We supply pool equipment to a large brand that sells under its own name and reopens our price every year. Its customers own family pools and don't want a hose or a mains cable in the water. They need a cordless robotic pool cleaner that drives itself over the floor, up the walls and to the waterline, and keeps what it picks up until it is emptied.

The owner lifts it out wet, empties it at the poolside without tools and rinses it with a garden hose. It works in chlorinated or salt water from 10 to 35 °C, and spends the season in the sun. Children swim and play near it. It must rest on the floor when its power ends, and drain when lifted. A stone or toy that jams the brush must not break the drive. Dealers, who have ordinary screwdrivers, replace the battery and worn parts.

| Item | Target or limit |
|---|---|
| Volume | 20,000 a year |
| Pool | up to 6 × 12 m, 2.5 m deep |
| Running time | 2 hours a charge |
| Debris | holds 1 kg and at least 1.5 litres; keeps grit of 0.2 mm |
| Walls | climbs to the waterline, also with full debris load |
| Size | at most 500 long, 420 wide, 310 mm high |
| Mass, dry | at most 8 kg |
| Lifting load, full of water | 200 N |
| Electrical | IP68 at full depth; at most 30 V d.c. |
| Child safety | 5.6 mm finger probe can't reach the pump's moving parts |
| Factory cost | at most 190 euros, with room to fall |

The designer's answer:

**What the wall asks for**

The wall is the hardest case. A wheel grips a vertical face only if something presses it there, so the pump has two jobs: it draws dirt in, and its jet pushes the robot against the surface. The robot must also weigh almost nothing under water. I allow 7.2 kg dry. The pieces add up to about 6.9 kg and displace 6.7 litres when flooded, so it sinks with (6.9 − 6.7) × 9.8 ≈ 2 N.

The nozzle is 69 mm across. Less its five vanes, it has about 3,250 mm² open. At 5 litres a second the jet leaves at 1.5 m/s, and 5 kg/s × 1.5 m/s gives 7.7 N. The vanes lean the jet 15° to the rear, so about 7 N presses the robot down and 2 N pushes it ahead or up. A straight outlet would leave all the lifting to the tyres.

**Getting from floor to wall**

A 0.4 kg steel bar lies in the tail. Foam floats lie in the nose and the brush roller. With the pump eased, the nose rises by itself. The handle stands 15 mm ahead of the front tyres and meets the wall first. The inertial sensor feels this, the pump eases, the nose floats up, and the roller takes the wall. Then full flow returns.

Trapped air would spoil this: 0.1 litre lifts with 1 N, half the robot's weight in water. So the lid, outlet, shell, handle and most of the tall towers have vents at their tops.

**Pump and filter in line**

The pump stands near mid-length, so that its jet loads both axles. The filter stands behind it as a tall basket over the floor inlet. A flat tray over the full length would have to lie above the battery and motors, just where the pump's duct stands. The basket is 92 × 150 mm at its rim, holds about 2 litres and lifts straight out under the lid.

I choose woven 180 micron mesh. A pleated cartridge filters finer, but costs more and is harder to rinse. The windows total about 54,000 mm². At 35 per cent open, water passes at only 0.26 m/s. The inlet is 30 × 116 mm, where water moves at 1.4 m/s; twice the width would halve that speed, and with it the pull on grit and stones.

The impeller is 64 mm across. At 0.04 bar it delivers 0.005 × 4,000 = 20 W of flow; the motor gives 0.14 N m at 2,800 rpm, or 41 W. A cage below and a ring guard above have no throat over 5 mm. The cage's foot stands 10 mm above the motor box's cover, and with the lid open a finger could get in there, so a skirt under the foot narrows the gap to 5 mm.

**Two driven brush halves**

Two motors steer by their difference in speed, so there is no steering gear. The rear wheels run free, which saves two more drives and serves the price.

A 36 mm gear motor would fit inside the 56 mm bore of the roller. It would need its own sealed housing and a cable through the water, and would take the place of the roller's floats, where I need lift. Instead both motors lie end to end across one dry box, and a gear train in each side arm carries the drive 79.5 mm down and forward. That keeps the width to 380 mm.

The gears are module 1.5 with 26, 27 and 26 teeth. The odd idler changes which teeth meet. They are acetal, because nylon swells in water. At 40 rpm the 94 mm tyres run at 0.2 m/s. With 260 mm of brush that sweeps about 370 m² in two hours, five times the 72 m² floor, to cover walls, turns and overlap.

Each drive is rated 1 N m. The tyres can use only about 3 N × 0.047 m = 0.14 N m on a wall, so the rest is for brush drag and dirt. A jam can reach 3 N m:

- Tooth force is 3 / 0.0195 = 154 N, and root stress 154 / (8 × 1.5 × 0.35) = 37 MPa.
- The outer 608 bearing takes 164 N × 33.5 / 7 ≈ 785 N, below its static rating of about 1,370 N.
- The drive gear's bore sees about 58 MPa at the edges of the shaft's flats, close to acetal's yield. This is the weak link, so the board limits each gear motor to 0.75 A. At 24 V and 60 rpm, or 6.3 rad/s, even a gearbox without friction gives only 24 / 6.3 = 3.8 N m an ampere, so a stalled motor holds at most 2.9 N m. The blow of the rotor when a stone stops the brush at once comes on top, and is to be tested. With so little left before yield, the gear first needs a metal hub, which isn't in the model yet.

**Keeping water out**

Magnetic couplings don't leak, but three of them, two good for 3 N m, would cost more than shaft seals. Each shaft gets two greased twin-lip seals of one size, 8 × 22 × 5 mm, on a hard-chromed track.

At 2.5 m the motor box's cover carries 35,000 mm² × 0.025 MPa ≈ 875 N. Bulkheads inside support it, and 18 screws hold its edge on a 3 mm silicone cord. The pump motor hangs on a stainless plate that the water cools, since a plastic box holds heat in.

The battery has its own box below, with a relief valve. A worn shaft seal then can't flood the cells.

**Energy within 30 volts**

Six cells in series reach 25.2 V when full, which suits common 24 V gear motors; a 36 V tool pack is ruled out. Pump, drives and board take about 62 W at work. One row of cells would last about an hour, so there are two: 22.2 V × 6.7 Ah = 149 Wh.

**Materials and moulds for 20,000 a year**

At this volume nearly all the plastic is injection moulded. Thermoformed shells would need separate bosses, ribs and bearings. Most outer pieces are ASA for the sun, sealed boxes PC-ABS, basket and wheels PP, tyres and brushes TPE. Wetted metal is mostly stainless 316. Walls are 2 to 3 mm with draft, and slides form the side holes.

The price decides more: both arms use the same mouldings, gear motors are brushed and have no encoders, and bearings, cells and seals are standard sizes.

**Cables, assembly and service**

No cable crosses a moving joint. Battery and water probe plug into the motor box under the hatch.

Battery, motor unit and top are built apart, and the two sealed boxes are leak-tested. Ballast, battery and motor unit go into the tub, then the basket and the top. Six screws hold the shell. The arms, roller and wheels follow from outside. Valves and a flap in the tub let water out when the robot is lifted.

**Check against the brief**

| Target | Verdict |
|---|---|
| Pool 6 × 12 m | To be tested; sweep about 370 m² |
| 2 hours | Missed over the pack's life: 149 × 0.9 / 62 = 2.16 h when new, under 2 hours once it has lost about 7 per cent. Water at 10 °C to be tested. The pack needs 5 Ah cells of size 21700: 22.2 × 10 × 0.9 / 62 = 3.22 h, enough until about 38 per cent is lost. They cost some 0.25 kg, a larger battery box, whose fit under the motor box is still to be drawn, and a new sum for the trim, since the wall leaves only 3 + 2 − 4.2 = 0.8 N to spare. The model that follows still has the smaller cells, and can't be released until the larger ones are in |
| 1 kg, 1.5 litres, 0.2 mm | Volume met, 2 litres; mesh met, 0.18 mm; 1 kg and the joint of the basket's loose top to be tested; at the bail's ears it leaves slits of about 0.23 mm, which must be closed first |
| Walls, little debris | To be tested: 3 N of grip at an assumed friction of 0.5 plus 2 N of jet, against an estimated 4.2 N. Missed late in the charge: at 18 V the pump reaches about 3,000 × 18 / 24 = 2,250 rpm, which leaves 5 × (2,250 / 2,800)² = 3.2 N. It needs a motor wound for 18 V |
| Walls, full load | Missed with sand: 1 kg adds 6 N under water. Carrying that needs about twice the jet's force, and so some three times the pump power, which would end the two hours. Question to the buyer: must it climb with 1 kg of sand, at the price of a much larger pump and battery, or is a basket full of leaves enough? Leaves weigh little under water but throttle the jet, so that climb is to be tested too |
| Size | Met: 436 × 380 × 277 mm |
| Mass | Met as drawn: 7.2 kg against 8; about 7.45 with the larger cells, plus their box, still to be weighed |
| 200 N lift | To be tested; 50 N on each of four handle screws as it hangs; the grip's leverage on them and the load on the shell screws are to be worked out |
| IP68 at 2.5 m | To be tested; shaft seals are rated 0.5 bar against 0.25 |
| 30 V | Met: 25.2 V |
| Chlorine, salt, sun, 10 to 35 °C | Not shown: ageing of plastics and seals, pitting of the steel and the motor box's heat in warm water need sums and tests |
| Emptying without tools | Met: latch, lid, basket and its top open by hand; rinsing to be tested |
| Finger probe | Met with the lid shut or open: 5 mm throats, also under the cage's skirt. The skirt may cost some flow, so the wall is to be tested with it fitted |
| Rests on the floor, drains | To be tested; it sinks with 2 N, nose up. Salt at sea strength takes off 6.7 × 0.025 × 9.8 = 1.6 N, so such pools need more ballast |
| Jammed brush | To be tested once the drive gear has a metal hub |
| Screwdriver service | Met: new seals for a drive are supplied as a whole cartridge, with housing, bearings and shaft, and those for the pump in their carrier, but a battery change means taking off the shell, arms and roller and lifting out the motor unit; how dealers then check the seals is to be settled |
| 190 euros | Not costed, which must be done before release; free rear wheels, shared arm mouldings, brushed motors and standard bought parts serve it |

Grit in the flooded arms will wear the gears, and their life is also to be tested.

design.py (build123d, millimetres) builds the pieces and their assembly, and ends with product, the parts list, where each made piece names the folder of its shop programs. Its other words: bodies: what moves as one, the first standing still; joins: how the copies of a body hold; joints: a tree, each at 0 in the pose drawn; after: joints that move first; holds_by: the pair that keeps a setting, or hand, or load; stops: copies that meet at the end of a range; couples: gears, screws, belts and cables; rolls: how it runs on the floor; springs: their two ends; cables: drawn only; order: each copy with the way it comes from, and how far; show: about six seconds of the product at work; comes_out: pulls right out; along: threaded on before the wire is fixed; limbs: a latch, tab or flap that bends as part of its piece; yearly: how many are made in a year; spec: the ratings, loads, sizes and flows of such a product; drives: what moves each axis; tools: tool points with their payload. Part 1 of 4:

FILE: design.py
"""Cordless wall-climbing pool cleaner. The front is toward -x, the left side toward -y."""

from functools import cache
from math import atan2, copysign, cos, degrees, acos, pi, radians, sin, sqrt, tan

from build123d import *


# ---- Axes
WHEELBASE = 328
FRONT_R, REAR_R = 47, 45.5
ARM, ARM_LEAN = 79.5, 24
FRONT_AXIS = (-WHEELBASE / 2, FRONT_R)  # x, z
REAR_AXIS = (WHEELBASE / 2, REAR_R)
DRIVE_AXIS = (FRONT_AXIS[0] + ARM * sin(radians(ARM_LEAN)), FRONT_AXIS[1] + ARM * cos(radians(ARM_LEAN)))
PUMP_X = -10
HINGE_AXIS, TRUNNION_D, LID_SWING = (-140, 228), 7.5, 100
ARM_Y, REAR_Y = 167, 131  # inner faces of the arms and rear wheels
SPOKE_TURN = -3

# ---- Mouldings and thread-forming screws (pilot, clearance, boss)
WALL, HEAVY, LIGHT, RIB = 2.5, 3, 2.2, 1.8
PILOT_35, CLEAR_35, BOSS_35 = 2.8, 3.9, 7
PILOT_29, CLEAR_29, BOSS_29 = 2.3, 3.3, 6
PILOT_22, CLEAR_22, BOSS_22 = 1.8, 2.5, 4.8
SHUT_OFF = 3.5  # lean of the faces on which the halves of a mould shut
CORNER_R = 1.5  # inside the corners of the large housings

# ---- Skin. A row is one plan section: z at x = 0, tilt, front, rear, half width,
# fullness in front and behind, and how far a unit of wall moves it in and down.
SEAM, DECK, WIDEST_X = 117, 218, -30
SHELL_ROWS = [
    (SEAM, 0, -208, 188, 145, 6, 3.6, 1, 0),
    (147, -0.03, -206, 187.4, 143.8, 6, 3.6, 1, 0),
    (177, -0.062, -201.8, 186.5, 141, 6, 3.6, 1, 0.1),
    (180, -0.062, -200.9, 185.9, 140.3, 6, 3.6, 0.95, 0.3),
    (182.5, -0.062, -199.2, 184.6, 138.8, 6, 3.6, 0.8, 0.6),
    (DECK, 0, -177, 153, 112, 6, 4.2, 0.5, 1),
]
TUB_STEPS = [(0, 13), (49, 6), (109, 3), (114, 2.8), (121, 3.1)]  # z, and how far inside the seam's outline
TUB_FLANGE = [(110, 3.6), (113, 0.3), (SEAM, 0.1)]
LID_ROWS = [
    (DECK, 0, -149, 149, 92, 10, 6, 1, 0),
    (227.5, -0.054, -148, 149, 91, 10, 6, 1, 0.25),
    (232.5, -0.052, -143, 126, 86, 7, 4.5, 0.3, 1),
    (241.2, -0.042, -110, 94, 70, 3.5, 3.3, 0.1, 1),
    (247.2, -0.054, -64, 68, 50, 2.2, 2.2, 0, 1),
]
CROWN_Z, CROWN_TILT = LID_ROWS[-1][:2]
OUTLET_TOP, OUTLET_R, OUTLET_BORE = 277, 40.5, 69
VANES, VANE_PITCH, VANE_T, VANE_Z, JET_LEAN = 5, 11.5, 1.6, (255.5, 273.5), 15  # in the outlet, they lean the jet to the rear
COLLAR_ROWS = [
    (CROWN_Z, CROWN_TILT, -62.5, 66, 48.5, 2.1, 2, 1.15, 0),
    (256, 0.01, -60, 53, 47, 2.1, 2, 1.15, 0),
    (264, 0.08, -56, 42, 45, 2, 2, 1, 0.4),
    (267, 0.055, -53.5, 35, 43, 2, 2, 0.8, 0.9),
    (271.5, 0.025, -51.3, 32, 41.4, 2, 2, 0.9, 0.4),
    (OUTLET_TOP, 0, PUMP_X - OUTLET_R, PUMP_X + OUTLET_R, OUTLET_R, 2, 2, 0.9, 1),
]
FORK_Y, HEEL_Y, STOP_X, STOP_Z = 91.2, 74, -106, 210  # the lid's bearings, its heels and the rib that they meet
COLLAR_SCREWS = [(-39, -30), (-39, 30), (38, 0)]

VENT_D, RIB_GAP, RIM_VENT = 4, 10, (38.5, 8, 274.2)  # reach, width and floor of the four notches in the outlet's rim
LID_VENTS = [(-54, -8), (-54, 8), (-138, 0)]  # at the crown, into the collar, and at the nose
DECK_VENTS = [(-169.5, -74), (-169.5, 74)]  # from the shell's front corners into the handle
GRIP_VENTS = [(-215, -14), (-215, 14)]
TOWER_VENT = (4.6, 2.4)  # reach and width of the slot beside a tower's screw

# ---- Handle: a U of oval section, in two halves. A slope is z at x = 0 and its tilt: the top droops to the nose, seam and underside rise to it
HANDLE_CROWN, HANDLE_SEAM, HANDLE_BELLY = (236.6, 0.018), (191.4, -0.145), (156.5, -0.265)
HANDLE_NOSE, HANDLE_HALF, HANDLE_WIDEST, HANDLE_FULLNESS, HANDLE_TOP = -226, 114, -140, 6, 234
HANDLE_ROUND, GRIP_ROUND = (6.5, 9.5, 6), (3, 5, 4)  # how far each half rounds off at the nose, at the flanks and toward the fingers
GRIP_HEEL = [(-178, 204.8), (-154, 211.7)]  # the lower half runs out along the shell's shoulder
UPRIGHT_SEAM = (-169.5, 1, 0.8)  # x, width and depth
FINGER_X, FINGER_HALF, SCOOP_BACK, SCOOP_FLOOR = -199, 52, -165, 186  # the opening behind the grip, and the scoop in the shell under it
HANDLE_BACK, HANDLE_INNER, HANDLE_END, CAP_HALF = -157.2, 93, -132, 101  # its recess for the lid, and the caps of the lid's bearings
HANDLE_SCREWS = [(x, s * y) for s in (-1, 1) for x, y in ((-166, 82), (-149, 99))]
GRIP_SCREWS = [(x, s * y) for s in (-1, 1) for x, y in ((-211.5, 32), (-201, 88))]
GRIP_SEAT, GRIP_JOINT, PILOT_TOP = 218.5, 221, 229.8
PROBE_AT, PROBE_BASE, PROBE_D, PROBE_STEP, PROBE_TOP, PROBE_PIN = (-184, 72), 26, 14, 246, 253, 257.5
PROBE_LEAD, LEAD_D, RELIEF_HOLE, RELIEF_FLATS, RELIEF_PANEL = (-166, 63), 3.8, 8, 7.3, 1.5  # seat of a strain relief bushing

# ---- Side panels: x, then the y and z of the lower edge and of the crease, and the z of the top
PANEL_ROWS = [
    (-166, 134, 192.5, 118.5, 233, 238.4),
    (-120, 140.2, 190, 124.5, 231.5, 238),
    (-60, 140.4, 187, 127.5, 228.5, 237.5),
    (0, 139.8, 184, 128, 225.5, 237),
    (60, 137.6, 181.5, 125.5, 221.5, 236),
    (126, 126.4, 178.5, 116, 217, 235),
]
PANEL_WALL, PANEL_IN, PANEL_NOTCH = 2.7, 93, -128  # the notch clears the cap of the lid's bearing
PANEL_FRONT = [(-163.5, 188), (-131.5, 234), (-110, 241)]
PANEL_REAR = [(97, 241), (99.5, 219), (119.5, 175)]
FACET_ROWS = [  # across the sunk facet: x and z of its lower and upper edge, the widths of their bevels, and its depth
    (-151, 196.5, -130, 229, 4, 4, -0.1),
    (-145.5, 197.2, -124.5, 229, 4, 4, 1.2),
    (-100, 202, -85, 227.3, 2.8, 4, 1.2),
    (-55, 207.5, -45, 225.3, 1.6, 3.5, 1),
    (-15, 213, -10, 223.5, 1.2, 2.5, 0.6),
    (28, 218.5, 30, 221.5, 0.8, 0.8, -0.1),
]
SLOTS, SLOT_PITCH, SLOT_W, SLOT_LEAN, SLOT_X = 33, 6, 2.7, 26, -82.5
SLOT_FIELD, FIELD_DEPTH, BLIND_SLOTS = [(-88, 190.4), (112.5, 182.2), (96, 216.8), (-88, 196.6)], 0.6, 2
SLOT_FOOT, SLOT_HEAD = (191, 183), (195, 215)  # z of the first and last
PANEL_SCREWS = [(x, -102) for x in (-96, -48, 60)]  # up through the deck
END_OUTLINE = [(102, 187), (116, 183.5), (123, 187), (109, 219), (106, 240), (84, 240), (86, 219)]
RAIL_Y, RAIL_X = 96, (-132, 79)

# ---- Shell and tub
BROW_R, BROW_Y, SADDLE_R = 44.5, 146, 23.5
HATCH = (-99.5, 136, 84.5)  # front, rear and half width of the opening under the lid
ARCH_R, CHIN_Z, FLOOR_Z = 53, 90, 15.5
FLOOR_LINE = [(-110, 14), (-101, 8), (-70, 7), (15, FLOOR_Z)]
BODY_SCREWS = [(-6, 129, 13, 170), (157, 66, FLOOR_Z, 183)]  # x, y, foot and top of each pair of towers
FRONT_SCREWS, FRONT_TOWER = [(-187.5, y) for y in (-36, 36)], (92, 172, 10)  # down through the scoop, clear of the roller; foot, top and tunnel of their towers
TUNNEL_D = 14.4
TOWER_DRAFTS = ((37, 1), (30, 0.9), (30, 0.8), (100, 0.65))  # length and draft of each stage of a tower, from its foot
NOTCH = [(-11.5, 5), (-0.5, 5), (-1.5, 26), (-5.2, 38), (-6.8, 38), (-10.5, 26)]
SKID_OUTLINE = [(-84.5, 2.5), (-68.5, 2.5), (-66, 7.5), (-70.5, 12.8), (-73, 14.2), (-80, 14.2), (-86, 11.5), (-86.5, 7.5)]
SKID_X, SKID_Y, SKID_W, SKID_TOP = -76.5, 122, 16, 14.5
FOOT_OUTLINE, FOOT_Y = [(-101, 9.5), (-98.5, 3), (-90, 3), (-88, 9.5)], 124
SKIRT_OUTLINE, SKIRT_Y, SKIRT_RIB_X = [(20, 17), (22, 14), (126, 2), (139, 2), (141, 17)], 107, 59
VALVE_X, VALVE_Y, VALVE_SIZE = 92, 116, (40, 11)
DRAIN_FACE, DRAIN_LEAN = (185.3, 107), 3  # x and z of the top of the rear flap's seat
DRAIN_W, DRAIN_H, DRAIN_PEGS = 100, 46, (-36, 0, 36)
INLET_X, INLET_SIZE, INLET_TOP = 86, (30, 116), 27
INLET_SEAL_W, INLET_SEAL_T = 3.5, 3  # soft foam round the collar, squeezed a third by the basket
POD_TIP, POD_D, STUB_L = 129.8, 13.6, 55
BALLAST_X, BALLAST_Z, BALLAST_SIZE, BALLAST_SCREWS, CLEAR_M4 = 156, 22.5, (25, 100, 20), (-36, 36), 4.5
FRONT_FLOAT, NOSE_ROOM = (53, 104, 33), (32, 3)  # between the scoop and the lid's stop, and the step in it for the lid's nose

# ---- Lid latch; only its tab shows
LATCH_Z, LATCH_T, LATCH_HALF, LATCH_FRONT, LATCH_EARS, LATCH_TRAVEL = 183, 4, 19, 136, 146.5, 3
TAB_OUTLINE = [(164, 183), (176, 181), (184, 181), (187, 183), (180, 193), (166, 193)]
TAB_BAFFLE = (175.6, 178)  # wall in the tab's hollow, over the window's sill
TONGUE_X, TONGUE_W, TONGUE_TIP = 141, 18, 178
KEEPER_SCREWS = [(150, -27), (150, 27)]
SPRING_X, SPRING_L, SPRING_D, SPRING_WIRE, SPRING_LIFT = 151, 13, 4.6, 0.5, 2.2

# ---- Arms: x runs from the drive axis to the front axle, z outward from the inner face
UPPER_R, LOWER_R, DOME_R, DISC_R = 41.5, 32, 23.5, 29
WAIST = [(24, -31.2), (67, -27.8), (67, 27.8), (24, 31.2)]
ARM_SPLIT, WAIST_TOP, ARM_TOP, DOME_TOP = 4.5, 17.3, 19, 23
UPPER_PCR, LOWER_PCR = 35.2, 28
SCREW_TURNS, DRAIN_TURNS = (-105, -45, 45, 105), (-75, -15, 15, 75)
BARREL_L, SPIGOT_L, SEAT_Z = 20.5, 28, -3
MODULE, END_TEETH, IDLER_TEETH, BACKLASH, WEB_DEPTH = 1.5, 26, 27, 0.25, 2.7
GEAR_Z, GEAR_W, HEX_AF, HEX_END, JOURNAL_D, IDLER_PIN, IDLER_Z = 4.5, 8, 13, -15, 15.2, 6, 1.3
AXLE_D, AXLE_L, END_CHAMFER, TAPPED, DRILLED = 8, 372, 0.5, 11, 14  # with the depths of the M4 holes in shaft ends
AXLE_SEAT, AXLE_TIP, ROLLER_GAP = 20.5, (7.8, 12), 1.2  # the axle is pressed home in the left cover; its thinner right end floats, with 3 to spare

# ---- Front wheels and brush, along the arm's z
FLANGE_R, DRUM_R, TYRE_Z = 42.5, 40, (-3.5, -33)
TUBE_R, TUBE_WALL, TUBE_L, TUBE_KEYS, KEY_W, KEY_H, SPLINE_W = 30, 2, 130, 4, 3, 1.5, 2
RINGS, TEETH, TOOTH_GAP, TOOTH_TURN, TOOTH_NECK, TOOTH_HEAD = 5, 14, 4, -2.5, 1.7, (6, 5)
WIPERS, WIPER_R = (0, 3, 7, 10), 51.5  # these teeth stand proud of the tyres, and fold on the floor; the others end level with the tread
ROLLER_TURNS = (0, 120)  # of each half on its hexagon
FLOAT_L, FLOAT_BORE, FLOAT_GRIP = 52, 12, 0.15
BUSH_OD, BUSH_L, BUSH_FLANGE, BUSH_T, BUSH_SEAT, SLEEVE_L = 10, 7.5, 15, 1, 9.9, 8
FLOOD_D, FLOOD_PCR = 8, 20  # holes that let the air out of the roller

# ---- Rear wheels, along z from the inner face
REAR_W, REAR_DRUM, REAR_RIM, REAR_HUB, TYRE_LIP = 43, 39.5, 38, 28, 2
NOTCHES, CLIP_W, CLIP_R, LUG_Z = 18, 14, 43.3, 27
CAP_R, TRIM_R, TRIM_FLAT, SECTOR_R, SPOKE_W, STUD_R, STUD_D = 43, 37, 35.5, 34.2, 3.4, 32.5, 3
GROOVES, GROOVE_PITCH = 21, 2.4

# ---- Sealed shaft unit of each drive; z from the box's outer face
PAD = 4
MOTOR_PILOT, MOTOR_PCR, MOTOR_SHAFT_L, MOTOR_FLAT, MOTOR_FLAT_L, CLEAR_M3 = 22, 14, 14, 7, 9, 3.4
MOTOR_TURNS = (45, 135, 225, 315)
GEARBOX_L, GEAR_MOTOR_L, TERMINAL_R = 39.5, 96.5, 11.8
BACKING_D, BACKING_BORE, BACKING_T, HEAD_ROOM = 36, 17, 1.5, 2.8  # steel ring under the heads of the motor's screws
HOUSING_R, HOUSING_L, EAR_R, EAR_Z, NOSE_PCR = 23, 47, 27.2, 9, 17
EAR_TURNS = (60, 120, 240, 300)
RING_BORE, RING_CORD, RING_GROOVE = 37, 2, (2.9, 1.5)
BEARING_D, BEARING_SEAT, BEARING_W, BEARING_Z = 22, 21.94, 7, 21.5  # ISO 15 size 608
SEAL_W, SEAL_Z = 5, 37  # two twin-lip seals 8 x 22 x 5 in a row, packed with grease
SHAFT_D, TRACK_D, SHAFT_FLATS, FLAT_L, RAMP, SHAFT_START, SHAFT_END = 8, 7.95, 6, 11, 30, 10.5, 64.5
SHOULDER_D, SHOULDER_L, FLAT_Z = 10, 2, SHAFT_END - FLAT_L
COUPLING_D, COUPLING_L, COUPLING_Z, COUPLING_PLAY = 14, 18, 1.2, 0.2

# ---- Motor box and battery box
BOX_PLAN = [(-166, -113.6), (-96, -113.6), (19, -52), (19, 52), (-96, 113.6), (-166, 113.6)]  # inside, at the rim
BOX_Y, BOX_FLOOR, BOX_RIM, BOX_CORNER, BOX_LIP, CRADLE_Y = 117, 90, 156, 7, 8, 40
BULKHEADS = [(-108, 14, 105), (-37, 36, 72)]  # x, and the y between which each carries the cover against the water's pressure
COVER_TOP, COVER_RIBS = BOX_RIM + HEAVY, [(14, -60), (58, -106), (92, -75)]  # y and rear end; they run one way only, so that no water stands between them
BOX_SCREWS = [(x, s * y) for s in (-1, 1) for x, y in ((-176, 24), (-176, 72), (-171, 118.6), (-132, 123.6), (-93.6, 123), (-52, 101.4), (-12, 80), (26.6, 56.5), (29, 21))]
BOX_FEET, FOOT_Z = [(-92, -98), (-92, 98), (12, -40), (12, 40)], 81
# The cords are silicone of 40 Shore A: squeezed 23 per cent they push back with 0.8 N a mm, 40 N a screw
CORD, GROOVE_IN, GROOVE_W, GROOVE_DEPTH, FLANGE_W, FLANGE_T, RIM_BOSS = 3, 2, 4, 2.3, 14.5, 4.5, 12
CONSOLE_Z, CONSOLE_X = 190, -84  # two turrets lift the switch, lamp and charging socket out of the wet, to just under the hatch
SWITCH_AT, LAMP_AT, SOCKET_AT, CONSOLES = (CONSOLE_X, -55), (CONSOLE_X, -31), (CONSOLE_X, 40), [(-47, 28, 56), (40, 34, 34)]  # y, length and width
SWITCH_PIVOT, SWITCH_THROW = 7.8, 26
BATTERY_SOCKET_AT, PROBE_SOCKET_AT = (-54, 62), (CONSOLE_X, 72)
# IEC 61076-2 connectors. Socket: plug's thread, own thread, flange and its height, tail, depth. Angled plug: grip ring, body, height of the bend, arm
M12_SOCKET, M8_SOCKET, M12_PLUG, M8_PLUG = (12, 16, 20, 4, 15, 9), (8, 10, 13, 3, 12, 7), (20, 19, 26, 29), (10, 12.5, 19, 24)
BOARD_AT, BOARD_SIZE, BOARD_HOLES, BOARD_T, BOARD_CORNER = (-71, 0, 100), (62, 100), (52, 90), 1.6, 3
DESICCANT_AT = (-68, -78)
PLUGS = {"battery": (12, 41), "socket": (-10, 41), "switch": (-10, -41), "lamp": (8, -20), "left motor": (-24, -18), "right motor": (-24, 18), "probe": (-24, 0), "pump": (24, -18)}
CELL_PLAN = [(-84, -68), (-12, -68), (-12, 68), (-84, 68)]
CELL_X, CELL_FLOOR, CELL_RIM, CELL_GLAND_Z, PACK_Y, PACK_H = -48, 33, 78, 55, -9, 38.6
CELL_SCREWS = [(x, y) for x in (-94, -2) for y in (-27, 27)] + [(x, y) for x in (-74, -22) for y in (-78, 78)]
CELL_FEET, VALVE_AT = [(x, y) for x in (-68, -28) for y in (-52, 52)], (-66, 55)
CELL_FOOT_Z = 21

# ---- Pump. Its motor hangs on a wetted steel plate, which cools it, and carries the impeller on its own shaft
PUMP_Z, PUMP_MOTOR_D, PUMP_MOTOR_L, PUMP_NOSE, PUMP_PILOT, PUMP_SHAFT_L = COVER_TOP + 1.5, 50, 56, (44, 5), 16, 48
PLATE_SIZE, PLATE_CORNER, PLATE_SCREWS, PLATE_RING = (60, 70, 2), 7, (40, 56), 50
CARRIER_SEAT = 5.2
DUCT_Z, DUCT_BORE, DUCT_MOUTH, DUCT_H, DUCT_PCR, DUCT_TURNS = COVER_TOP + 10, 66.5, 27, 66.5, 44, (65, 180, 295)
BARS, BAR_T, GUARD_RINGS, GUARD_T, GUARD_H, FINGER_GAP = 32, 2.2, 5, 1.3, 4, 5
OUTLET_SEAL, OUTLET_FOOT = (66, 77.5, 5), DUCT_Z + DUCT_H + WALL + 3.5  # soft foam, squeezed 30 per cent by the collar's tube
IMPELLER_D, IMPELLER_HUB, BLADES, BLADE_ARC, BLADE_RISE, BLADE_Z = 64, 16, 4, 66, 8.5, 3.5
BLADE_FOIL = [(0, 0.6), (3, 1.3), (10, 1.9), (20, 2.2), (33, 2.1), (46, 1.7), (56, 1.2), (63, 0.8), (BLADE_ARC, 0.6)]  # degrees from the nose, and thickness

# ---- Filter basket
BASKET_SIZE, BASKET_Z, BASKET_RIM, BASKET_DRAFT, BASKET_CORNER = (92, 150), 20.5, 205, 1.2, 12
WINDOW_ROWS, MESH_T, CHIMNEY_TOP = [(42, 116), (122, 196)], 0.4, 42
BAIL_Z, BAIL_REACH, BAIL_HALF, BAIL_PIN = 212, 42, 80.9, (3, 8)
TOP_MESH, MESH_CORNER, MESH_Z = (BASKET_SIZE[0] - 13, BASKET_SIZE[1] - 20), 2, (WINDOW_ROWS[0][0] + WINDOW_ROWS[1][1]) / 2
FLAP_CENTRE, FLAP_SIZE, FLAP_T, FLAP_CORNER, FLAP_HOLE = (-3.5, 0), (INLET_SIZE[0] + 15, INLET_SIZE[1] + 8), 1, 4, 2.6


# ---- Shapes that many pieces use

def polar(r, turn, x=0):
    return (x + r * cos(radians(turn)), r * sin(radians(turn)))


def rectangle(x, y, length, width):
    return [(x - length / 2, y - width / 2), (x + length / 2, y - width / 2), (x + length / 2, y + width / 2), (x - length / 2, y + width / 2)]


def span(x0, x1, y0, y1):
    return [(x0, y0), (x1, y0), (x1, y1), (x0, y1)]


def both(shape):
    return [shape, shape.mirror(Plane.XZ)]


def outline(points, z=0, r=0, grow=0):
    """A closed polygon with corners of radius r, moved outward by grow."""
    ps = [Vector(*p) for p in points]
    sense = copysign(1, sum(a.cross(b).Z for a, b in zip(ps, ps[1:] + ps[:1])))
    corners = []
    for a, b, c in zip(ps[-1:] + ps, ps, ps[1:] + ps[:1]):
        u, v = (b - a).normalized(), (c - b).normalized()
        half = sense * atan2(u.cross(v).Z, u.dot(v)) / 2
        out = Vector(u.Y + v.Y, -u.X - v.X).normalized() * sense
        p, bend = b + out * (grow / cos(half)) + Vector(0, 0, z), copysign(r, half) + grow if r else 0
        corners.append((p - u * (bend * tan(half)), p - out * (bend / cos(half) - bend), p + v * (bend * tan(half))))
    edges = []
    for corner, following in zip(corners, corners[1:] + corners[:1]):
        edges += ([Edge.make_three_point_arc(*corner)] if r else []) + [Edge.make_line(corner[2], following[0])]
    return Wire(edges)


def prism(points, z0, z1, draft=1, r=0, grow=0, on=Plane.XY):
    """The outline at z0, narrowing toward z1 by its draft."""
    if not draft:
        return on * Solid.extrude(Face(outline(points, z0, r, grow)), (0, 0, z1 - z0))
    return on * Solid.make_loft([outline(points, z0, r, grow), outline(points, z1, r, grow - abs(z1 - z0) * tan(radians(draft)))], ruled=True)


def post(d, z0, z1, draft=0.75, at=(0, 0), on=Plane.XY):
    """A round pin, d across at z0, narrowing toward z1 by its draft."""
    start, h = Plane((*at, z0), x_dir=(1, 0, 0), z_dir=(0, 0, z1 - z0)), abs(z1 - z0)
    return on * (Solid.make_cone(d / 2, d / 2 - h * tan(radians(draft)), h, start) if draft else Solid.make_cylinder(d / 2, h, start))


def boss(d, tip, root, at=(0, 0), on=Plane.XY):
    return post(d, tip, root, -0.75, at, on)


def hole(d, z0, z1, at=(0, 0), on=Plane.XY):
    return post(d, z0, z1, 0, at, on)


def pilot(d, mouth, floor, at=(0, 0), on=Plane.XY):
    """A cored hole, d across at its mouth."""
    return post(d, mouth, floor, 0.6, at, on)


def rib(a, b, tip, root, t=RIB, on=Plane.XY):
    """A rib from a to b, t thick at its tip."""
    a, b = Vector(*a), Vector(*b)
    n = Vector(0, 0, 1).cross(b - a).normalized() * (t / 2)
    return prism([(p.X, p.Y) for p in (a - n, b - n, b + n, a + n)], tip, root, -0.6, on=on)


def rounded_floor(body, below, r):
    """Rounds the edges round the floor of a box, which all lie below that height."""
    floor = body.faces().filter_by(lambda face: face.normal_at().Z < -0.5 and face.center().Z < below)
    return body.fillet(r, list({edge for face in floor for edge in face.edges()}))


def across(points, y0=-200, y1=200, r=0, grow=0):
    """A side profile (x, z), drawn straight across; y counts toward the left."""
    return prism(points, y0, y1, 0, r, grow, Plane.XZ)


def turned(*points):
    """A solid of revolution about z. A point is (r, z), or (r, z, radius) at the end of an arc."""
    with BuildPart() as solid:
        with BuildSketch(Plane.XZ):
            with BuildLine():
                for a, b in zip(points, points[1:] + points[:1]):
                    RadiusArc(a[:2], b[:2], b[2]) if len(b) > 2 else Line(a[:2], b[:2])
            make_face()
        revolve(axis=Axis.Z)
    return solid.part.solid()


def plan(row, wall, widest):
    """One plan section of a sculpted body."""
    z, tilt, front, rear, half, n_front, n_rear, inward, down = row
    edges, inset = [], wall * inward
    for side in (1, -1):
        points = []
        for k in range(29):
            c, s = side * cos(pi * k / 28), side * sin(pi * k / 28)
            n, reach = (n_rear, rear - inset - widest) if c > 0 else (n_front, widest - front - inset)
            r = (abs(c) ** n + abs(s) ** n) ** (-1 / n)
            x = widest + reach * r * c
            points.append(Vector(x, (half - inset) * r * s, z + tilt * x - wall * down))
        ends = [Vector(0, way * side * (half - inset) * pi / 28, 0) for way in (1, -1)]
        edges.append(Edge.make_spline(points, ends, parameters=list(range(29)), scale=False))
    return Wire(edges)


def skin(rows, wall, creases, widest=WIDEST_X):
    """A body lofted through its rows, smooth between the creases; with a wall, the room inside."""
    wires = [plan(row, wall, widest) for row in rows]
    ends, faces = [0, *creases, len(rows) - 1], [Face(wires[0]), Face(wires[-1])]
    for a, b in zip(ends, ends[1:]):
        faces += Solid.make_loft(wires[a:b + 1], ruled=b - a == 1).faces().filter_by(GeomType.PLANE, reverse=True)
    return Solid(Shell(faces))


def moved_row(row, by):
    """A row carried on past an open rim."""
    return (row[0] + by, *row[1:])


@cache
def shell_skin(wall=0):
    return skin([moved_row(SHELL_ROWS[0], -bool(wall)), *SHELL_ROWS[1:]], wall, (2, 4))


def seam_rows(steps):
    return [(z, 0, SHELL_ROWS[0][2] + inset, SHELL_ROWS[0][3] - inset, SHELL_ROWS[0][4] - inset, *SHELL_ROWS[0][5:]) for z, inset in steps]


def underside(wall):
    """All that lies under the tub's floor and roller arch."""
    (x, z), r, chin = FRONT_AXIS, ARCH_R + wall, CHIN_Z + wall
    a, b, c, d = FLOOR_LINE
    start, end = (x - sqrt(r * r - (chin - z) ** 2), chin), (x + r * cos(radians(1.5)), z + r * sin(radians(1.5)))
    with BuildSketch(Plane.XZ.offset(-200)) as side:
        with BuildLine():
            ThreePointArc(start, (x, z + r), end)
            Polyline(end, (a[0] + wall, a[1] + wall / 2), (b[0] + wall / 3, b[1] + wall), (c[0], c[1] + wall))
            Spline((c[0], c[1] + wall), (d[0], d[1] + wall), tangents=[(1, 0), (1, 0)])
            Polyline((d[0], d[1] + wall), (260, d[1] + wall), (260, -60), (-260, -60), (-260, chin), start)
        make_face()
    return Solid.extrude(side.sketch.face(), (0, -400, 0))


@cache
def tub_skin(wall=0):
    steps = TUB_STEPS if not wall else [*TUB_STEPS[:3], (TUB_STEPS[-1][0] + 1, 2.6 if wall > 2 else 3)]
    return skin(seam_rows(steps), wall, range(1, len(steps) - 1)).cut(underside(wall)).solid()


@cache
def lid_skin(wall=0):
    return skin([moved_row(LID_ROWS[0], -bool(wall)), *LID_ROWS[1:]], wall, (1,), 0)


@cache
def collar_skin(wall=0):
    return skin([moved_row(COLLAR_ROWS[0], -bool(wall)), *COLLAR_ROWS[1:]], wall, (2, 3), PUMP_X)


def side_frame(axis, y, side):
    """Frame of an arm or drive: z points outward, x down along the arm."""
    return Plane((axis[0], side * y, axis[1]), x_dir=(-sin(radians(ARM_LEAN)), 0, -cos(radians(ARM_LEAN))), z_dir=(0, side, 0))


CROWN = Plane((0, 0, CROWN_Z), x_dir=(1, 0, CROWN_TILT), z_dir=(-CROWN_TILT, 0, 1))
DRAIN_SEAT = Plane((DRAIN_FACE[0], 0, DRAIN_FACE[1]), x_dir=(0, 1, 0), z_dir=(cos(radians(DRAIN_LEAN)), 0, -sin(radians(DRAIN_LEAN))))


# ---- Tub and what hangs under it

def saddle(up):
    """Half of the round opening for an arm's spigot, open toward the seam."""
    (x, z), flare = DRIVE_AXIS, 20 * tan(radians(SHUT_OFF))
    with BuildSketch(Plane.XZ.offset(125)) as mouth:
        with Locations((x, z)):
            Circle(SADDLE_R)
        Polygon((x - SADDLE_R, z), (x + SADDLE_R, z), (x + SADDLE_R + flare, z + up * 20), (x - SADDLE_R - flare, z + up * 20), align=None)
    return Solid.extrude(mouth.sketch.face(), (0, -30, 0))


def tub_towers():
    """Place, foot, top and tunnel of each hollow tower that a screw passes from below."""
    return ([((x, s * y), foot, top, TUNNEL_D) for x, y, foot, top in BODY_SCREWS for s in (-1, 1)]
            + [(at, 8, FOOT_Z, 12) for at in BOX_FEET] + [(at, 8, CELL_FOOT_Z, 10) for at in CELL_FEET])


def all_towers():
    return [(at, *FRONT_TOWER) for at in FRONT_SCREWS] + tub_towers() + [((BALLAST_X, y), 8, BALLAST_Z, 10) for y in BALLAST_SCREWS]


def tower(at, foot, top, d, wall):
    r, z, end = d / 2 + wall + 0.15, foot - 10, top - HEAVY + wall * HEAVY / LIGHT
    profile = [(0, z), (r, z)]
    for length, draft in TOWER_DRAFTS:
        if z < end:
            rise = min(length, end - z)
            r, z = r - rise * tan(radians(draft)), z + rise
            profile.append((r, z))
    return Pos(*at) * Rot(0, 0, copysign(90, at[1])) * turned(*profile, (0, end))


def skid_recess(grow=0):
    arch = [(x, z) for x, z in SKID_OUTLINE if z > 7]
    return across([(arch[0][0] + 0.6, -5), *arch, (arch[-1][0] - 0.6, -5)], SKID_Y - SKID_W / 2 - 0.5 - grow, 150, grow=0.3 + grow)


def drain_windows():
    """Two windows and three peg holes behind the rear flap."""
    view = Plane((DRAIN_FACE[0], 0, DRAIN_FACE[1]), x_dir=(0, 1, 0), z_dir=(1, 0, 0))
    return ([prism(rectangle(y, -27, 38, 24), 6, -14, 1.5, 4, on=view) for y in (-23, 23)] + [hole(3.2, 6, -14, (y, -6), view) for y in DRAIN_PEGS])


def stub_bore():
    return turned((0, 84), (3.1, 84), (3.35, POD_TIP - 24.5), (3.95, POD_TIP - 24.5), (3.95, POD_TIP - 0.6), (4.5, POD_TIP), (4.5, POD_TIP + 5), (0, POD_TIP + 5)).moved(
        Location(Plane.XZ) * Pos(*REAR_AXIS))


def basket_guides():
    """Wedges that lead the basket on to the inlet collar."""
    guides = []
    for turn, size, places in ((0, BASKET_SIZE[0], (-45, 45)), (90, BASKET_SIZE[1], (-18, 18))):
        r = size / 2 - (BASKET_RIM - BASKET_Z) * tan(radians(BASKET_DRAFT)) + 0.7
        wedge = across([(r, 0), (r + 0.6, INLET_TOP + 2), (r + 8, 45), (r + 11, 45), (r + 11.8, 0)])
        guides += [Pos(INLET_X, 0) * Rot(0, 0, turn + half) * rib((r - 1, y), (r + 13, y), 46, FLOOR_Z).intersect(wedge).solid() for y in places for half in (0, 180)]
    return guides


def tub_room():
    """The inside, rounded where the floor meets the walls."""
    room = tub_skin(HEAVY)
    walls = room.faces().filter_by(GeomType.BSPLINE)
    return room.fillet(CORNER_R, [edge for wall in walls for edge in wall.edges() if max(v.Z for v in edge.vertices()) < BASKET_Z])


def make_tub():
    x, z = REAR_AXIS
    with BuildPart() as tub:
        add(tub_skin())
        add(skin(seam_rows(TUB_FLANGE), 0, (1,)))
        add(both(prism(span(DRIVE_AXIS[0] - BROW_R, DRIVE_AXIS[0] + BROW_R, -BROW_Y, -125), SEAM, SEAM - HEAVY)))  # closes the shell's brow
        add(both(post(POD_D, POD_TIP, 70, -0.6, REAR_AXIS, Plane.XZ)))  # rear axle pods
        add(both(Solid.make_loft([Plane.XZ * outline(rectangle(x, z, t, h), y) for y, t, h in ((POD_TIP - 2, 1.6, 15), (85, 2.5, 40))], ruled=True)))
        add(both(prism([(x, -POD_TIP + 2), (x - 8, -POD_TIP + 2), (x - 24, -112), (x, -90)], z - 1, z + 1, 0)))
        add(prism(rectangle(0, -DRAIN_H / 2, DRAIN_W, DRAIN_H), 0, -6, -3, 5, on=DRAIN_SEAT))
        add(tub_room(), mode=Mode.SUBTRACT)
        # underside: feet, skirts and the recesses of the skids
        add(both(across(FOOT_OUTLINE, FOOT_Y - 3, FOOT_Y + 3).intersect(rib((-105, -FOOT_Y), (-85, -FOOT_Y), 2, 10, WALL)).solid()))
        add(both(across(SKIRT_OUTLINE, SKIRT_Y - 3, SKIRT_Y + 3).intersect(rib((15, -SKIRT_Y), (145, -SKIRT_Y), 1, 18, LIGHT)).solid()))
        add(both(rib((SKIRT_RIB_X, -SKIRT_Y), (SKIRT_RIB_X, -126), 11.5, FLOOR_Z + 1)))
        add(both(skid_recess(WALL).intersect(tub_skin(HEAVY / 2)).solid()))
        # towers, inlet collar and ribs
        inside = [tower(*t, LIGHT) for t in all_towers()] + [prism(rectangle(INLET_X, 0, *INLET_SIZE), INLET_TOP, FLOOR_Z, -1, 4, LIGHT)]
        inside += [rib((bx, s * (by + 6)), (bx, s * 150), SEAM - 6, foot - 5, 1.2) for bx, by, foot, _ in BODY_SCREWS[:1] for s in (-1, 1)]
        inside += [rib((INLET_X + dx, -122), (INLET_X + dx, 122), BASKET_Z, FLOOR_Z) for dx in (-30, 30)]
        inside += [rib((-112, y), (38, y), BASKET_Z - 1, 4) for y in (-26, 26)] + basket_guides()
        add(Compound(inside[0].fuse(*inside[1:]).solids()).intersect(tub_skin(HEAVY / 2)).solids())
        add([tower(*t, LIGHT).split(Plane.XY.offset(SEAM)) for t in all_towers()[:6]])
        add([boss(BOSS_35, SCOOP_FLOOR - WALL, FRONT_TOWER[1] - 1, at) for at in FRONT_SCREWS])
        add([pilot(PILOT_35, SCOOP_FLOOR - WALL, FRONT_TOWER[1] - 0.5, at) for at in FRONT_SCREWS], mode=Mode.SUBTRACT)
        add([tower(*t, 0) for t in all_towers()] + [hole(CLEAR_35, top - 4, top + 1, at) for at, _, top, _ in tub_towers()], mode=Mode.SUBTRACT)
        add([hole(CLEAR_M4, BALLAST_Z - 4, BALLAST_Z + 1, (BALLAST_X, y)) for y in BALLAST_SCREWS], mode=Mode.SUBTRACT)
        reach, width = TOWER_VENT
        add([prism(rectangle(tx + reach / 2, ty, reach, width), top - 4, top + 1, 0) for (tx, ty), _, top, _ in tub_towers() if top > CELL_FOOT_Z], mode=Mode.SUBTRACT)
        add(both(across(NOTCH, BODY_SCREWS[0][1] + 1, 150)) + both(skid_recess()), mode=Mode.SUBTRACT)
        add(both(saddle(1)) + both(stub_bore()) + drain_windows(), mode=Mode.SUBTRACT)
        add(prism(rectangle(INLET_X, 0, *INLET_SIZE), INLET_TOP + 1, FLOOR_Z - 1, -1, 4), mode=Mode.SUBTRACT)
        add(both(hole(CLEAR_29, 13, 19, (SKID_X, SKID_Y))), mode=Mode.SUBTRACT)
        add([hole(d, FLOOR_Z - 1, BASKET_Z, (VALVE_X + dx, s * VALVE_Y)) for s in (-1, 1) for dx, d in ((-12, 6), (0, 3.2), (12, 6))], mode=Mode.SUBTRACT)
    return tub.part


def inlet_seal_outline(width):
    """Length, width and corner radius, so far outside the inlet's collar."""
    out = LIGHT + 0.8 + width
    return (INLET_SIZE[0] + 2 * out, INLET_SIZE[1] + 2 * out, 4 + out)


def make_inlet_seal():
    """It closes the way from the inlet past the filter."""
    with BuildPart() as seal:
        with BuildSketch():
            RectangleRounded(*inlet_seal_outline(INLET_SEAL_W))
            RectangleRounded(*inlet_seal_outline(0), mode=Mode.SUBTRACT)
        extrude(amount=INLET_SEAL_T)
    return seal.part


def make_skid():
    """Red wear skid, about its screw."""
    top, waist = SKID_OUTLINE[4][1], SKID_OUTLINE[2][1]
    with BuildPart() as skid:
        add([prism(rectangle(0, 0, 30, SKID_W), waist, z, 2) for z in (0, 16)])
        add(across([(x - SKID_X, z) for x, z in SKID_OUTLINE], -10, 10), mode=Mode.INTERSECT)
        add(prism(rectangle(0, 0, 13, SKID_W - 5), 16, 5, 1.5, 1.5), mode=Mode.SUBTRACT)
        add(boss(BOSS_29 - 0.2, top + 0.3, 4))
        add(pilot(PILOT_29, top + 1, 5), mode=Mode.SUBTRACT)
    return skid.part


def peg(length):
    """A soft peg with a barb, pulled through a 3.2 hole."""
    return turned((0, -0.5), (1.55, -0.5), (1.55, length), (2.2, length), (2.2, length + 0.6), (1, length + 3), (0, length + 3))


def make_drain_valve():
    """Green umbrella valve: shut by suction, it lets water out when the robot is lifted."""
    length, width = VALVE_SIZE
    with BuildPart() as valve:
        with BuildSketch():
            SlotOverall(length, width)
        extrude(amount=-4, taper=3)
        with BuildSketch(Plane.XZ):
            with Locations((0, 86.5)):
                Circle(90)
        extrude(amount=width, both=True, mode=Mode.INTERSECT)
        add(peg(HEAVY))
    return valve.part


def make_drain_flap():
    with BuildPart() as flap:
        add(prism(rectangle(0, -DRAIN_H / 2, DRAIN_W, DRAIN_H), 0, LIGHT, 5, 5))
        with Locations(*[Location((y, -6, 0), (180, 0, 0)) for y in DRAIN_PEGS]):
            add(peg(4))
    return flap.part


# ---- Shell, lid and outlet

def brow(wall):
    """The raised arch round an arm's barrel."""
    face = Plane((0, -BROW_Y + wall, SEAM), x_dir=(1, 0, 0), z_dir=(0, -1, tan(radians(2))))
    low, (x, z), r = SEAM - bool(wall), DRIVE_AXIS, BROW_R - wall
    with BuildSketch(Plane.XZ.offset(126)) as arch:
        with BuildLine():
            ThreePointArc((x - r, z), (x, z + r), (x + r, z))
            Polyline((x + r, z), (x + r + 0.1, low), (x - r - 0.1, low), (x - r, z))
        make_face()
    return Solid.extrude(arch.sketch.face(), (0, -25, 0)).split(face, Keep.BOTTOM)


def tab_window():
    view = Plane((0, 0, 0), x_dir=(0, 1, 0), z_dir=(1, 0, 0))
    return prism(span(-LATCH_HALF, LATCH_HALF, TAB_OUTLINE[1][1], TAB_OUTLINE[-1][1]), 161, 190, -0.75, grow=0.3, on=view)


def trunnion_slot(up, y0, y1):
    """Half of a bearing of the lid: the shell's is open upward, the handle's downward."""
    (x, z), r = HINGE_AXIS, TRUNNION_D / 2 + 0.2
    return hole(2 * r, y0, y1, HINGE_AXIS, Plane.XZ).fuse(across([(x - r, z), (x + r, z), (x + r + 0.3, z + 13 * up), (x - r - 0.3, z + 13 * up)], y0, y1)).solid()


def scoop(wall=0):
    """Room for the fingers under the handle."""
    return rounded_floor(prism(span(-240, SCOOP_BACK, 1 - FINGER_HALF, FINGER_HALF - 1), DECK + 1, SCOOP_FLOOR - wall, 2, 10, wall), SCOOP_FLOOR + 1, CORNER_R + wall)


def heel_slot():
    """It follows the front of the lid's heel closely, so that little water is drawn through it."""
    (x0, z0), (x1, z1) = HEEL_FRONT[:2]
    ends = [(x0 + (z - z0) * (x1 - x0) / (z1 - z0) - 1, z) for z in (DECK + 1, DECK - WALL - 0.5)]
    return across([*ends, (STOP_X - 1.3, ends[1][1]), (STOP_X - 1.3, ends[0][1])], HEEL_Y - 2.1, HEEL_Y + 2.1)


def gusset(x, profile):
    """A rib across the shell, with its outline (y, z)."""
    return rib((x, -140), (x, 140), 166, DECK, 1.4).intersect(prism(profile, x - 3, x + 3, 0, on=Plane.YZ)).solid()


def shell_room():
    room = shell_skin(WALL)
    return room.fillet(CORNER_R, room.faces().filter_by(GeomType.PLANE).sort_by(Axis.Z)[-1].edges())


def make_shell():
    under, (hx, hz), (front, rear, half) = DECK - WALL, HINGE_AXIS, HATCH
    with BuildPart() as shell:
        add(shell_skin())
        add(both(brow(0)))
        add(shell_room(), mode=Mode.SUBTRACT)
        add(both(brow(WALL)), mode=Mode.SUBTRACT)
        # bosses, the hatch's skirt, latch guides and the lid's stop
        inside = [boss(BOSS_35, top, DECK, at) for at, _, top, _ in tub_towers()[:4]]
        inside += [boss(BOSS_29, LATCH_Z - 0.3, DECK, at) for at in KEEPER_SCREWS] + [rib((x, y), (x + 35, y), 190, DECK, 1.2) for x, y in KEEPER_SCREWS]
        inside += [rib((139.5, y), (148, y), LATCH_Z + LATCH_T + 0.3, DECK, 1.3) for y in (-15, 15)]
        knee = [(HEEL_Y + 4, STOP_Z), (128, 182), (139, 168), (139, DECK)]
        inside += [gusset(STOP_X, [(-y, z) for y, z in knee[::-1]] + knee), *both(gusset(hx, [(FORK_Y - 1, DECK), (FORK_Y - 0.8, STOP_Z), *knee[1:]]))]
        inside += [prism(span(front, rear, -half, half), under - 5, DECK, -1, 18, RIB)]
        add(Compound(inside).intersect(shell_skin(WALL / 2)).solids())
        add(scoop(WALL).intersect(shell_skin(WALL / 2)).solids())
        add([scoop(), *[hole(CLEAR_35, SCOOP_FLOOR - WALL - 1, SCOOP_FLOOR + 1, at) for at in FRONT_SCREWS]], mode=Mode.SUBTRACT)
        add(prism(span(front, rear, -half, half), DECK + 1, under - 6, -1, 18, -0.2), mode=Mode.SUBTRACT)
        nose = Solid.extrude(Face(plan(moved_row(LID_ROWS[0], 1), -0.3, 0)), (0, 0, -WALL - 2))
        add(nose.split(Plane.YZ.offset(hx + 9.6), Keep.BOTTOM), mode=Mode.SUBTRACT)  # the lid's nose dips in here as it opens
        add(both(heel_slot()), mode=Mode.SUBTRACT)
        add(prism(span(rear - 2, TONGUE_X + 6.8, -TONGUE_W / 2 - 2, TONGUE_W / 2 + 2), DECK + 1, under - 6, -1), mode=Mode.SUBTRACT)
        # rails for the side panels and forks for the lid
        rail = rib((RAIL_X[0], -RAIL_Y - 1.1), (RAIL_X[1], -RAIL_Y - 1.1), 230, DECK - 1, LIGHT)
        fork = rib((hx - 11, -FORK_Y), (hx + 8, -FORK_Y), hz + 2.5, DECK - 1, WALL).cut(trunnion_slot(1, 85, 95))
        add(both(rail) + both(fork))
        add(both(saddle(-1)) + [tab_window()], mode=Mode.SUBTRACT)
        add([pilot(PILOT_35, top, top + depth, (x, s * y)) for (x, y, _, top), depth in zip(BODY_SCREWS, (20.5, 16.5)) for s in (-1, 1)], mode=Mode.SUBTRACT)
        add([pilot(PILOT_29, LATCH_Z - 1, LATCH_Z + 24, at) for at in KEEPER_SCREWS], mode=Mode.SUBTRACT)
        add([hole(CLEAR_35, under - 1, DECK + 1, at) for at in HANDLE_SCREWS] + [h for at in PANEL_SCREWS for h in both(hole(CLEAR_29, under - 1, DECK + 1, at))], mode=Mode.SUBTRACT)
        add([hole(VENT_D, under - 1, DECK + 1, at) for at in DECK_VENTS], mode=Mode.SUBTRACT)
        relief = hole(RELIEF_HOLE, under, DECK + 1, PROBE_LEAD).intersect(prism(rectangle(*PROBE_LEAD, 20, RELIEF_FLATS), under, DECK + 1, 0)).solid()
        add([relief, hole(RELIEF_HOLE + 4, under - 0.5, DECK - RELIEF_PANEL, PROBE_LEAD)], mode=Mode.SUBTRACT)
    return shell.part


def trunnion():
    return post(TRUNNION_D, RAIL_Y + 0.5, 78, -0.6, HINGE_AXIS, Plane.XZ).fuse(post(TRUNNION_D + 1.7, FORK_Y - 1.8, 76, -0.6, HINGE_AXIS, Plane.XZ))


def trunnion_core():
    return pilot(3.6, RAIL_Y + 1, HEEL_Y + 3, HINGE_AXIS, Plane.XZ)


def shut(x, z):
    """Where a point of the open lid lies once it is shut."""
    (hx, hz), c, s = HINGE_AXIS, cos(radians(LID_SWING)), sin(radians(LID_SWING))
    return (hx + (x - hx) * c + (z - hz) * s, hz - (x - hx) * s + (z - hz) * c)


HEEL_FRONT = [(-146, 220.5), (-168, 208.5), (-173.5, 199.5)]


def heel(profile):
    """A side profile in the plane of the lid's left heel."""
    return rib((-180, -HEEL_Y), (-70, -HEEL_Y), 190, 250, 2.7).intersect(across(profile)).solid()


def tongue_window():
    return prism(span(-6, 6, LATCH_Z - 0.2, LATCH_Z + 6), TONGUE_X - 2, TONGUE_X + 6, -1, on=Plane.YZ)


def collar_seat(x):
    """Height of the flat under the lid on which a collar screw bears."""
    return round(CROWN_Z + CROWN_TILT * x - WALL - 0.8, 1)


def make_lid():
    with BuildPart() as lid:
        add(lid_skin())
        add(both(trunnion()))
        add([lid_skin(WALL), *both(trunnion_core())], mode=Mode.SUBTRACT)
        # latch tongue, heels, ribs and screw seats
        add(rib((TONGUE_X + 1, -TONGUE_W / 2), (TONGUE_X + 1, TONGUE_W / 2), TONGUE_TIP, DECK + 2.2, 2))
        inside = [rib((x, s * RIB_GAP / 2), (x, s * 95), z, 255, 1.4) for x, z in ((-120, 230), (-75, 232)) for s in (-1, 1)]  # air passes between them to the crown
        toe = [shut(STOP_X + 3, STOP_Z), shut(STOP_X - 2.2, STOP_Z)]  # meets the shell's rib from below
        inside += both(heel([*HEEL_FRONT, *toe, (-153, 199.4), (-134, 201), (-112, DECK + 1), (-75, 232), (-75, 249), (-146, 249)]))
        brace = across([(TONGUE_X + 0.6, LATCH_Z + 5), (TONGUE_X - 8, DECK - 0.5), (100, 227), (100, 240), (TONGUE_X + 0.6, 240)])
        inside += both(rib((95, -7), (145, -7), LATCH_Z, 241, 1.2).intersect(brace).solid())
        inside += both(rib((INLET_X - 27, -66), (INLET_X + 27, -66), BASKET_RIM + LIGHT, 250, 1.4))  # press the top on the basket, and the basket on its seal
        room = lid_skin(WALL / 2).fuse(prism(span(-180, TONGUE_X + 1, -HEEL_Y - 3, HEEL_Y + 3), 180, DECK, 0), prism(span(-180, -130, -HEEL_Y - 3, HEEL_Y + 3), DECK - 1, DECK + 4, 0))
        add([solid for shape in inside for solid in shape.intersect(room).solids()])
        add([boss(BOSS_35, collar_seat(x), collar_seat(x) + 2, (x, y)) for x, y in COLLAR_SCREWS])
        add([hole(CLEAR_29, 235, 255, at) for at in COLLAR_SCREWS] + [hole(OUTLET_BORE + 5, 235, 255, (PUMP_X, 0)), tongue_window()], mode=Mode.SUBTRACT)
        add([hole(VENT_D, 232, 255, at) for at in LID_VENTS], mode=Mode.SUBTRACT)
    return lid.part


def vane(k):
    """Section (x, z) of one vane, from the front corner of its foot."""
    (low, high), x = VANE_Z, PUMP_X + (k - VANES // 2) * VANE_PITCH
    run = (high - low) / 2 * tan(radians(JET_LEAN))
    return [(x - run - VANE_T / 2, low), (x - run + VANE_T / 2, low), (x + run + VANE_T / 2, high), (x + run - VANE_T / 2, high)]

def under_vanes():
    """The part of the outlet that is open downward: the vanes don't overlap, so that it is moulded without a slide."""
    low = VANE_Z[0] + 0.1
    teeth = [corner for k in range(VANES) for corner in ((vane(k)[0][0] + 0.1, low), (vane(k)[2][0] - 0.1, VANE_Z[1] - 0.1))]
    return across([(PUMP_X - 50, OUTLET_FOOT - 5), (PUMP_X - 50, low), *teeth, (vane(VANES)[0][0] - 2, low), (PUMP_X + 50, low), (PUMP_X + 50, OUTLET_FOOT - 5)], -50, 50)


def rim_vents():
    reach, width, floor = RIM_VENT
    return [Pos(PUMP_X, 0) * Rot(0, 0, 45) * notch for notch in keys(OUTLET_BORE / 2 - 1, reach, width, floor, OUTLET_TOP + 1, 4, -SHUT_OFF)]


def make_outlet_collar():
    """The jet leaves leaning to the rear: it presses the robot down with 7 N, and pushes it ahead, or up a wall, with 2 N."""
    r, low, axis = OUTLET_BORE / 2, OUTLET_FOOT, (PUMP_X, 0)
    with BuildPart() as collar:
        add(collar_skin())
        add(collar_skin(WALL), mode=Mode.SUBTRACT)
        inside = [boss(BOSS_29, 235, 275, at) for at in COLLAR_SCREWS]
        add(Compound(inside).intersect(collar_skin(WALL / 2)).solids())
        split(bisect_by=CROWN, keep=Keep.TOP)
        # the nozzle, whose foot seats on the seal, with its vanes
        add(boss(2 * r + 3.8, low, OUTLET_TOP - 1, axis))
        mouth = Pos(*axis) * turned((0, VANE_Z[0] - 1), (r + 0.5, VANE_Z[0] - 1), (r + 0.8, OUTLET_TOP - 1.5), (r + 2, OUTLET_TOP + 0.1), (0, OUTLET_TOP + 0.1))
        add([post(2 * r, low - 1, OUTLET_TOP - 1, 0.6, axis), mouth.cut(under_vanes()), *rim_vents()], mode=Mode.SUBTRACT)
        add([across(vane(k), -50, 50).intersect(hole(2 * r + 2.6, low, OUTLET_TOP, axis)).solid() for k in range(VANES)])
        add([pilot(PILOT_29, collar_seat(x), collar_seat(x) + 16, (x, y)) for x, y in COLLAR_SCREWS], mode=Mode.SUBTRACT)
    return collar.part


def make_latch():
    top, root, tip = LATCH_Z + LATCH_T, TAB_OUTLINE[0][0], TAB_OUTLINE[3][0]
    with BuildPart() as latch:
        add(prism(span(LATCH_FRONT, root + 3, -LATCH_HALF + 1, LATCH_HALF - 1), LATCH_Z, top, 1))
        add(prism(span(LATCH_FRONT, LATCH_EARS, -LATCH_HALF - 3, LATCH_HALF + 3), LATCH_Z, top, 1))  # ears that end its way out
        tab = across(TAB_OUTLINE, -25, 25).intersect(prism(span(160, 195, -LATCH_HALF, LATCH_HALF), 180, 195, 1)).solid()
        add(tab)
        hollow = across([(root, 178), (tip - 2.9, 178), (tip - 3.1, LATCH_Z), (tip - 8.4, top + 3.5), (root, top + 3.5)])
        pockets = [span(x0, x1, y - 7.7, y + 7.7) for x0, x1 in ((root + 3.4, TAB_BAFFLE[0]), (TAB_BAFFLE[1], 190)) for y in (-8.6, 8.6)]
        add([prism(pocket, 180, 195, 1.5).intersect(hollow).solid() for pocket in pockets], mode=Mode.SUBTRACT)
        add(prism(span(TONGUE_X - 1, root, -TONGUE_W / 2 - 2, TONGUE_W / 2 + 2), LATCH_Z - 1, top + 1, -1), mode=Mode.SUBTRACT)
        add(across([(TONGUE_X - 2, LATCH_Z), (TONGUE_X + 2.2, LATCH_Z), (TONGUE_X + 2.2, LATCH_Z + 0.8), (TONGUE_X - 1, top), (TONGUE_X - 2, top)], -5, 5))  # nose with its ramp
        add(post(3.4, root + 1, root - 5, 2, (0, LATCH_Z + SPRING_LIFT), Plane.YZ))  # spring peg
    return latch.part


def make_latch_keeper():
    top, stop = LATCH_Z - 0.3, TAB_OUTLINE[0][0] - LATCH_TRAVEL
    with BuildPart() as keeper:
        add(prism(span(KEEPER_SCREWS[0][0] - 4.5, stop + 0.5, -32, 32), top, top - WALL, 1, 3))
        add([rib((LATCH_EARS + 0.05, y), (stop - 2, y), top + 4, top - 1, 2) for y in (-LATCH_HALF - 0.3, LATCH_HALF + 0.3)])  # guides
        add(rib((SPRING_X - 1.3, -6), (SPRING_X - 1.3, 6), top + 6.5, top - 1, WALL))  # the spring's abutment
        add([rib((SPRING_X - 1, y), (SPRING_X + 4, y), top + 6, top - 1, 1.6) for y in (-3.6, 3.6)])
        add([rib((stop - 4, y), (stop - 0.02, y), top + 4, top - 1, 2) for y in (-8.5, 8.5)])  # end its way in
        add([hole(CLEAR_29, top - 4, top + 1, at) for at in KEEPER_SCREWS], mode=Mode.SUBTRACT)
    return keeper.part


def make_latch_spring():
    with BuildPart() as spring:
        add(hole(SPRING_D, 0, SPRING_L))
        add(hole(SPRING_D - 2 * SPRING_WIRE, 0, SPRING_L), mode=Mode.SUBTRACT)
    return spring.part


def make_front_float():
    """High in the nose, it keeps the wheels down and lifts the nose; about the middle of its top."""
    length, width, height = FRONT_FLOAT
    with BuildPart() as block:
        add(prism(rectangle(0, 0, length, width), -height, 0, 1, 5))
        add(prism(span(-length, NOSE_ROOM[0] - length / 2, -width, width), -NOSE_ROOM[1], 1, -5), mode=Mode.SUBTRACT)
    return block.part


# ---- Handle and water probe

def ahead_of_panels(gap):
    (x0, z0), (x1, z1) = PANEL_FRONT[:2]
    end = HANDLE_END - 0.5
    knee = z0 + (z1 - z0) * (end + gap - x0) / (x1 - x0)
    return across([(-260, z0), (x0 - gap, z0), (end, knee), (end - 0.2, HANDLE_TOP + 5), (-260, HANDLE_TOP + 5)])


def ahead_of_caps():
    return prism(span(-200, HANDLE_END, -CAP_HALF, CAP_HALF), HANDLE_TOP + 0.5, DECK - 15, 1)


def lid_recess(wall=0):
    return prism(span(HANDLE_BACK, 0, -HANDLE_INNER, HANDLE_INNER), DECK - 15, HANDLE_TOP + 3, -SHUT_OFF, 6, wall - 0.9)


def oval_rows(face, past, front, rear, half, in_front, at_flank):
    """Rows that round off in a quarter oval, from the handle's seam to a face. They begin and end so far past these."""
    up, rows = copysign(1, face[0] - HANDLE_SEAM[0]), []
    (z0, tilt0), (z1, tilt1) = (HANDLE_SEAM[0] - up * past[0], HANDLE_SEAM[1]), (face[0] + up * past[1], face[1])
    for turn in (radians(10 * k) for k in range(9)):
        rise, inset = sin(turn) / sin(radians(80)), 1 - cos(turn) + 0.1 * sin(turn)
        rows.append((z0 + (z1 - z0) * rise, tilt0 + (tilt1 - tilt0) * rise, front + in_front * inset, rear, half - at_flank * inset, HANDLE_FULLNESS, 4, copysign(cos(turn), in_front), up * rise))
    return rows


def handle_half(face, rounding, wall):
    """One half of the U, between its outer skin and the opening for the fingers; with a wall, the room inside."""
    nose, flank, finger = rounding
    outer = oval_rows(face, (bool(wall), 0), HANDLE_NOSE, HANDLE_END + 30, HANDLE_HALF, nose, flank)
    opening = oval_rows(face, (bool(wall) + 0.5, 0.3), FINGER_X, HANDLE_END + 45, FINGER_HALF, -finger, -finger)
    return skin(outer, wall, (), HANDLE_WIDEST).cut(skin(opening, wall, (), HANDLE_WIDEST + 3)).solid()


def upright_seam(body):
    x, width, depth = UPRIGHT_SEAM
    return prism(rectangle(x, 0, width, 250), 195, 240, 0).cut(body(depth)).solids()


@cache
def handle_body(wall=0):
    return handle_half(HANDLE_CROWN, HANDLE_ROUND, wall).cut(lid_recess(wall)).solid()


def make_handle():
    with BuildPart() as handle:
        add(handle_body())
        add(ahead_of_panels(0.3).fuse(ahead_of_caps()), mode=Mode.INTERSECT)
        add(upright_seam(handle_body), mode=Mode.SUBTRACT)
        add(post(PROBE_BASE + 0.6, HANDLE_TOP, HANDLE_TOP - 2, -10, PROBE_AT))  # level seat of the probe
        add([handle_body(HEAVY), hole(PROBE_BASE - 3, HANDLE_TOP - 5, HANDLE_TOP - HEAVY, PROBE_AT)], mode=Mode.SUBTRACT)
        add(shell_skin(-0.3), mode=Mode.SUBTRACT)
        add([boss(BOSS_35, DECK, HANDLE_TOP - 2, at) for at in HANDLE_SCREWS] + [boss(BOSS_29, GRIP_JOINT, HANDLE_TOP - 3, at) for at in GRIP_SCREWS])
        add([pilot(PILOT_35, DECK, PILOT_TOP, at) for at in HANDLE_SCREWS] + [pilot(PILOT_29, GRIP_JOINT, PILOT_TOP, at) for at in GRIP_SCREWS], mode=Mode.SUBTRACT)
        add(both(trunnion_slot(-1, 88, 98)), mode=Mode.SUBTRACT)
        add([hole(3.4, HANDLE_TOP - HEAVY - 1, HANDLE_TOP + 1, (PROBE_AT[0], PROBE_AT[1] + y)) for y in (0, -8)], mode=Mode.SUBTRACT)
        add([hole(VENT_D, HANDLE_TOP - 7, HANDLE_TOP, at) for at in GRIP_VENTS], mode=Mode.SUBTRACT)
    return handle.part


@cache
def grip_body(wall=0):
    return handle_half(HANDLE_BELLY, GRIP_ROUND, wall)


def over_heel(rise=0):
    (x0, z0), (x1, z1) = GRIP_HEEL
    return across([(-240, 190), (x0 - (x1 - x0), z0 - (z1 - z0) + rise), (x1, z1 + rise), (x1 + 1, 235), (-240, 235)])


def make_handle_underside():
    with BuildPart() as grip:
        add(grip_body())
        add(over_heel(), mode=Mode.INTERSECT)
        add(upright_seam(grip_body), mode=Mode.SUBTRACT)
        add(grip_body(WALL), mode=Mode.SUBTRACT)
        add(Compound([post(10, GRIP_JOINT, 200, -1, at) for at in GRIP_SCREWS]).intersect(grip_body(WALL / 2)).solids())
        add([post(6, GRIP_SEAT, 200, -1, at) for at in GRIP_SCREWS] + [hole(CLEAR_29, GRIP_SEAT - 1, GRIP_JOINT + 1, at) for at in GRIP_SCREWS], mode=Mode.SUBTRACT)
        add(shell_skin(-0.3), mode=Mode.SUBTRACT)
    return grip.part
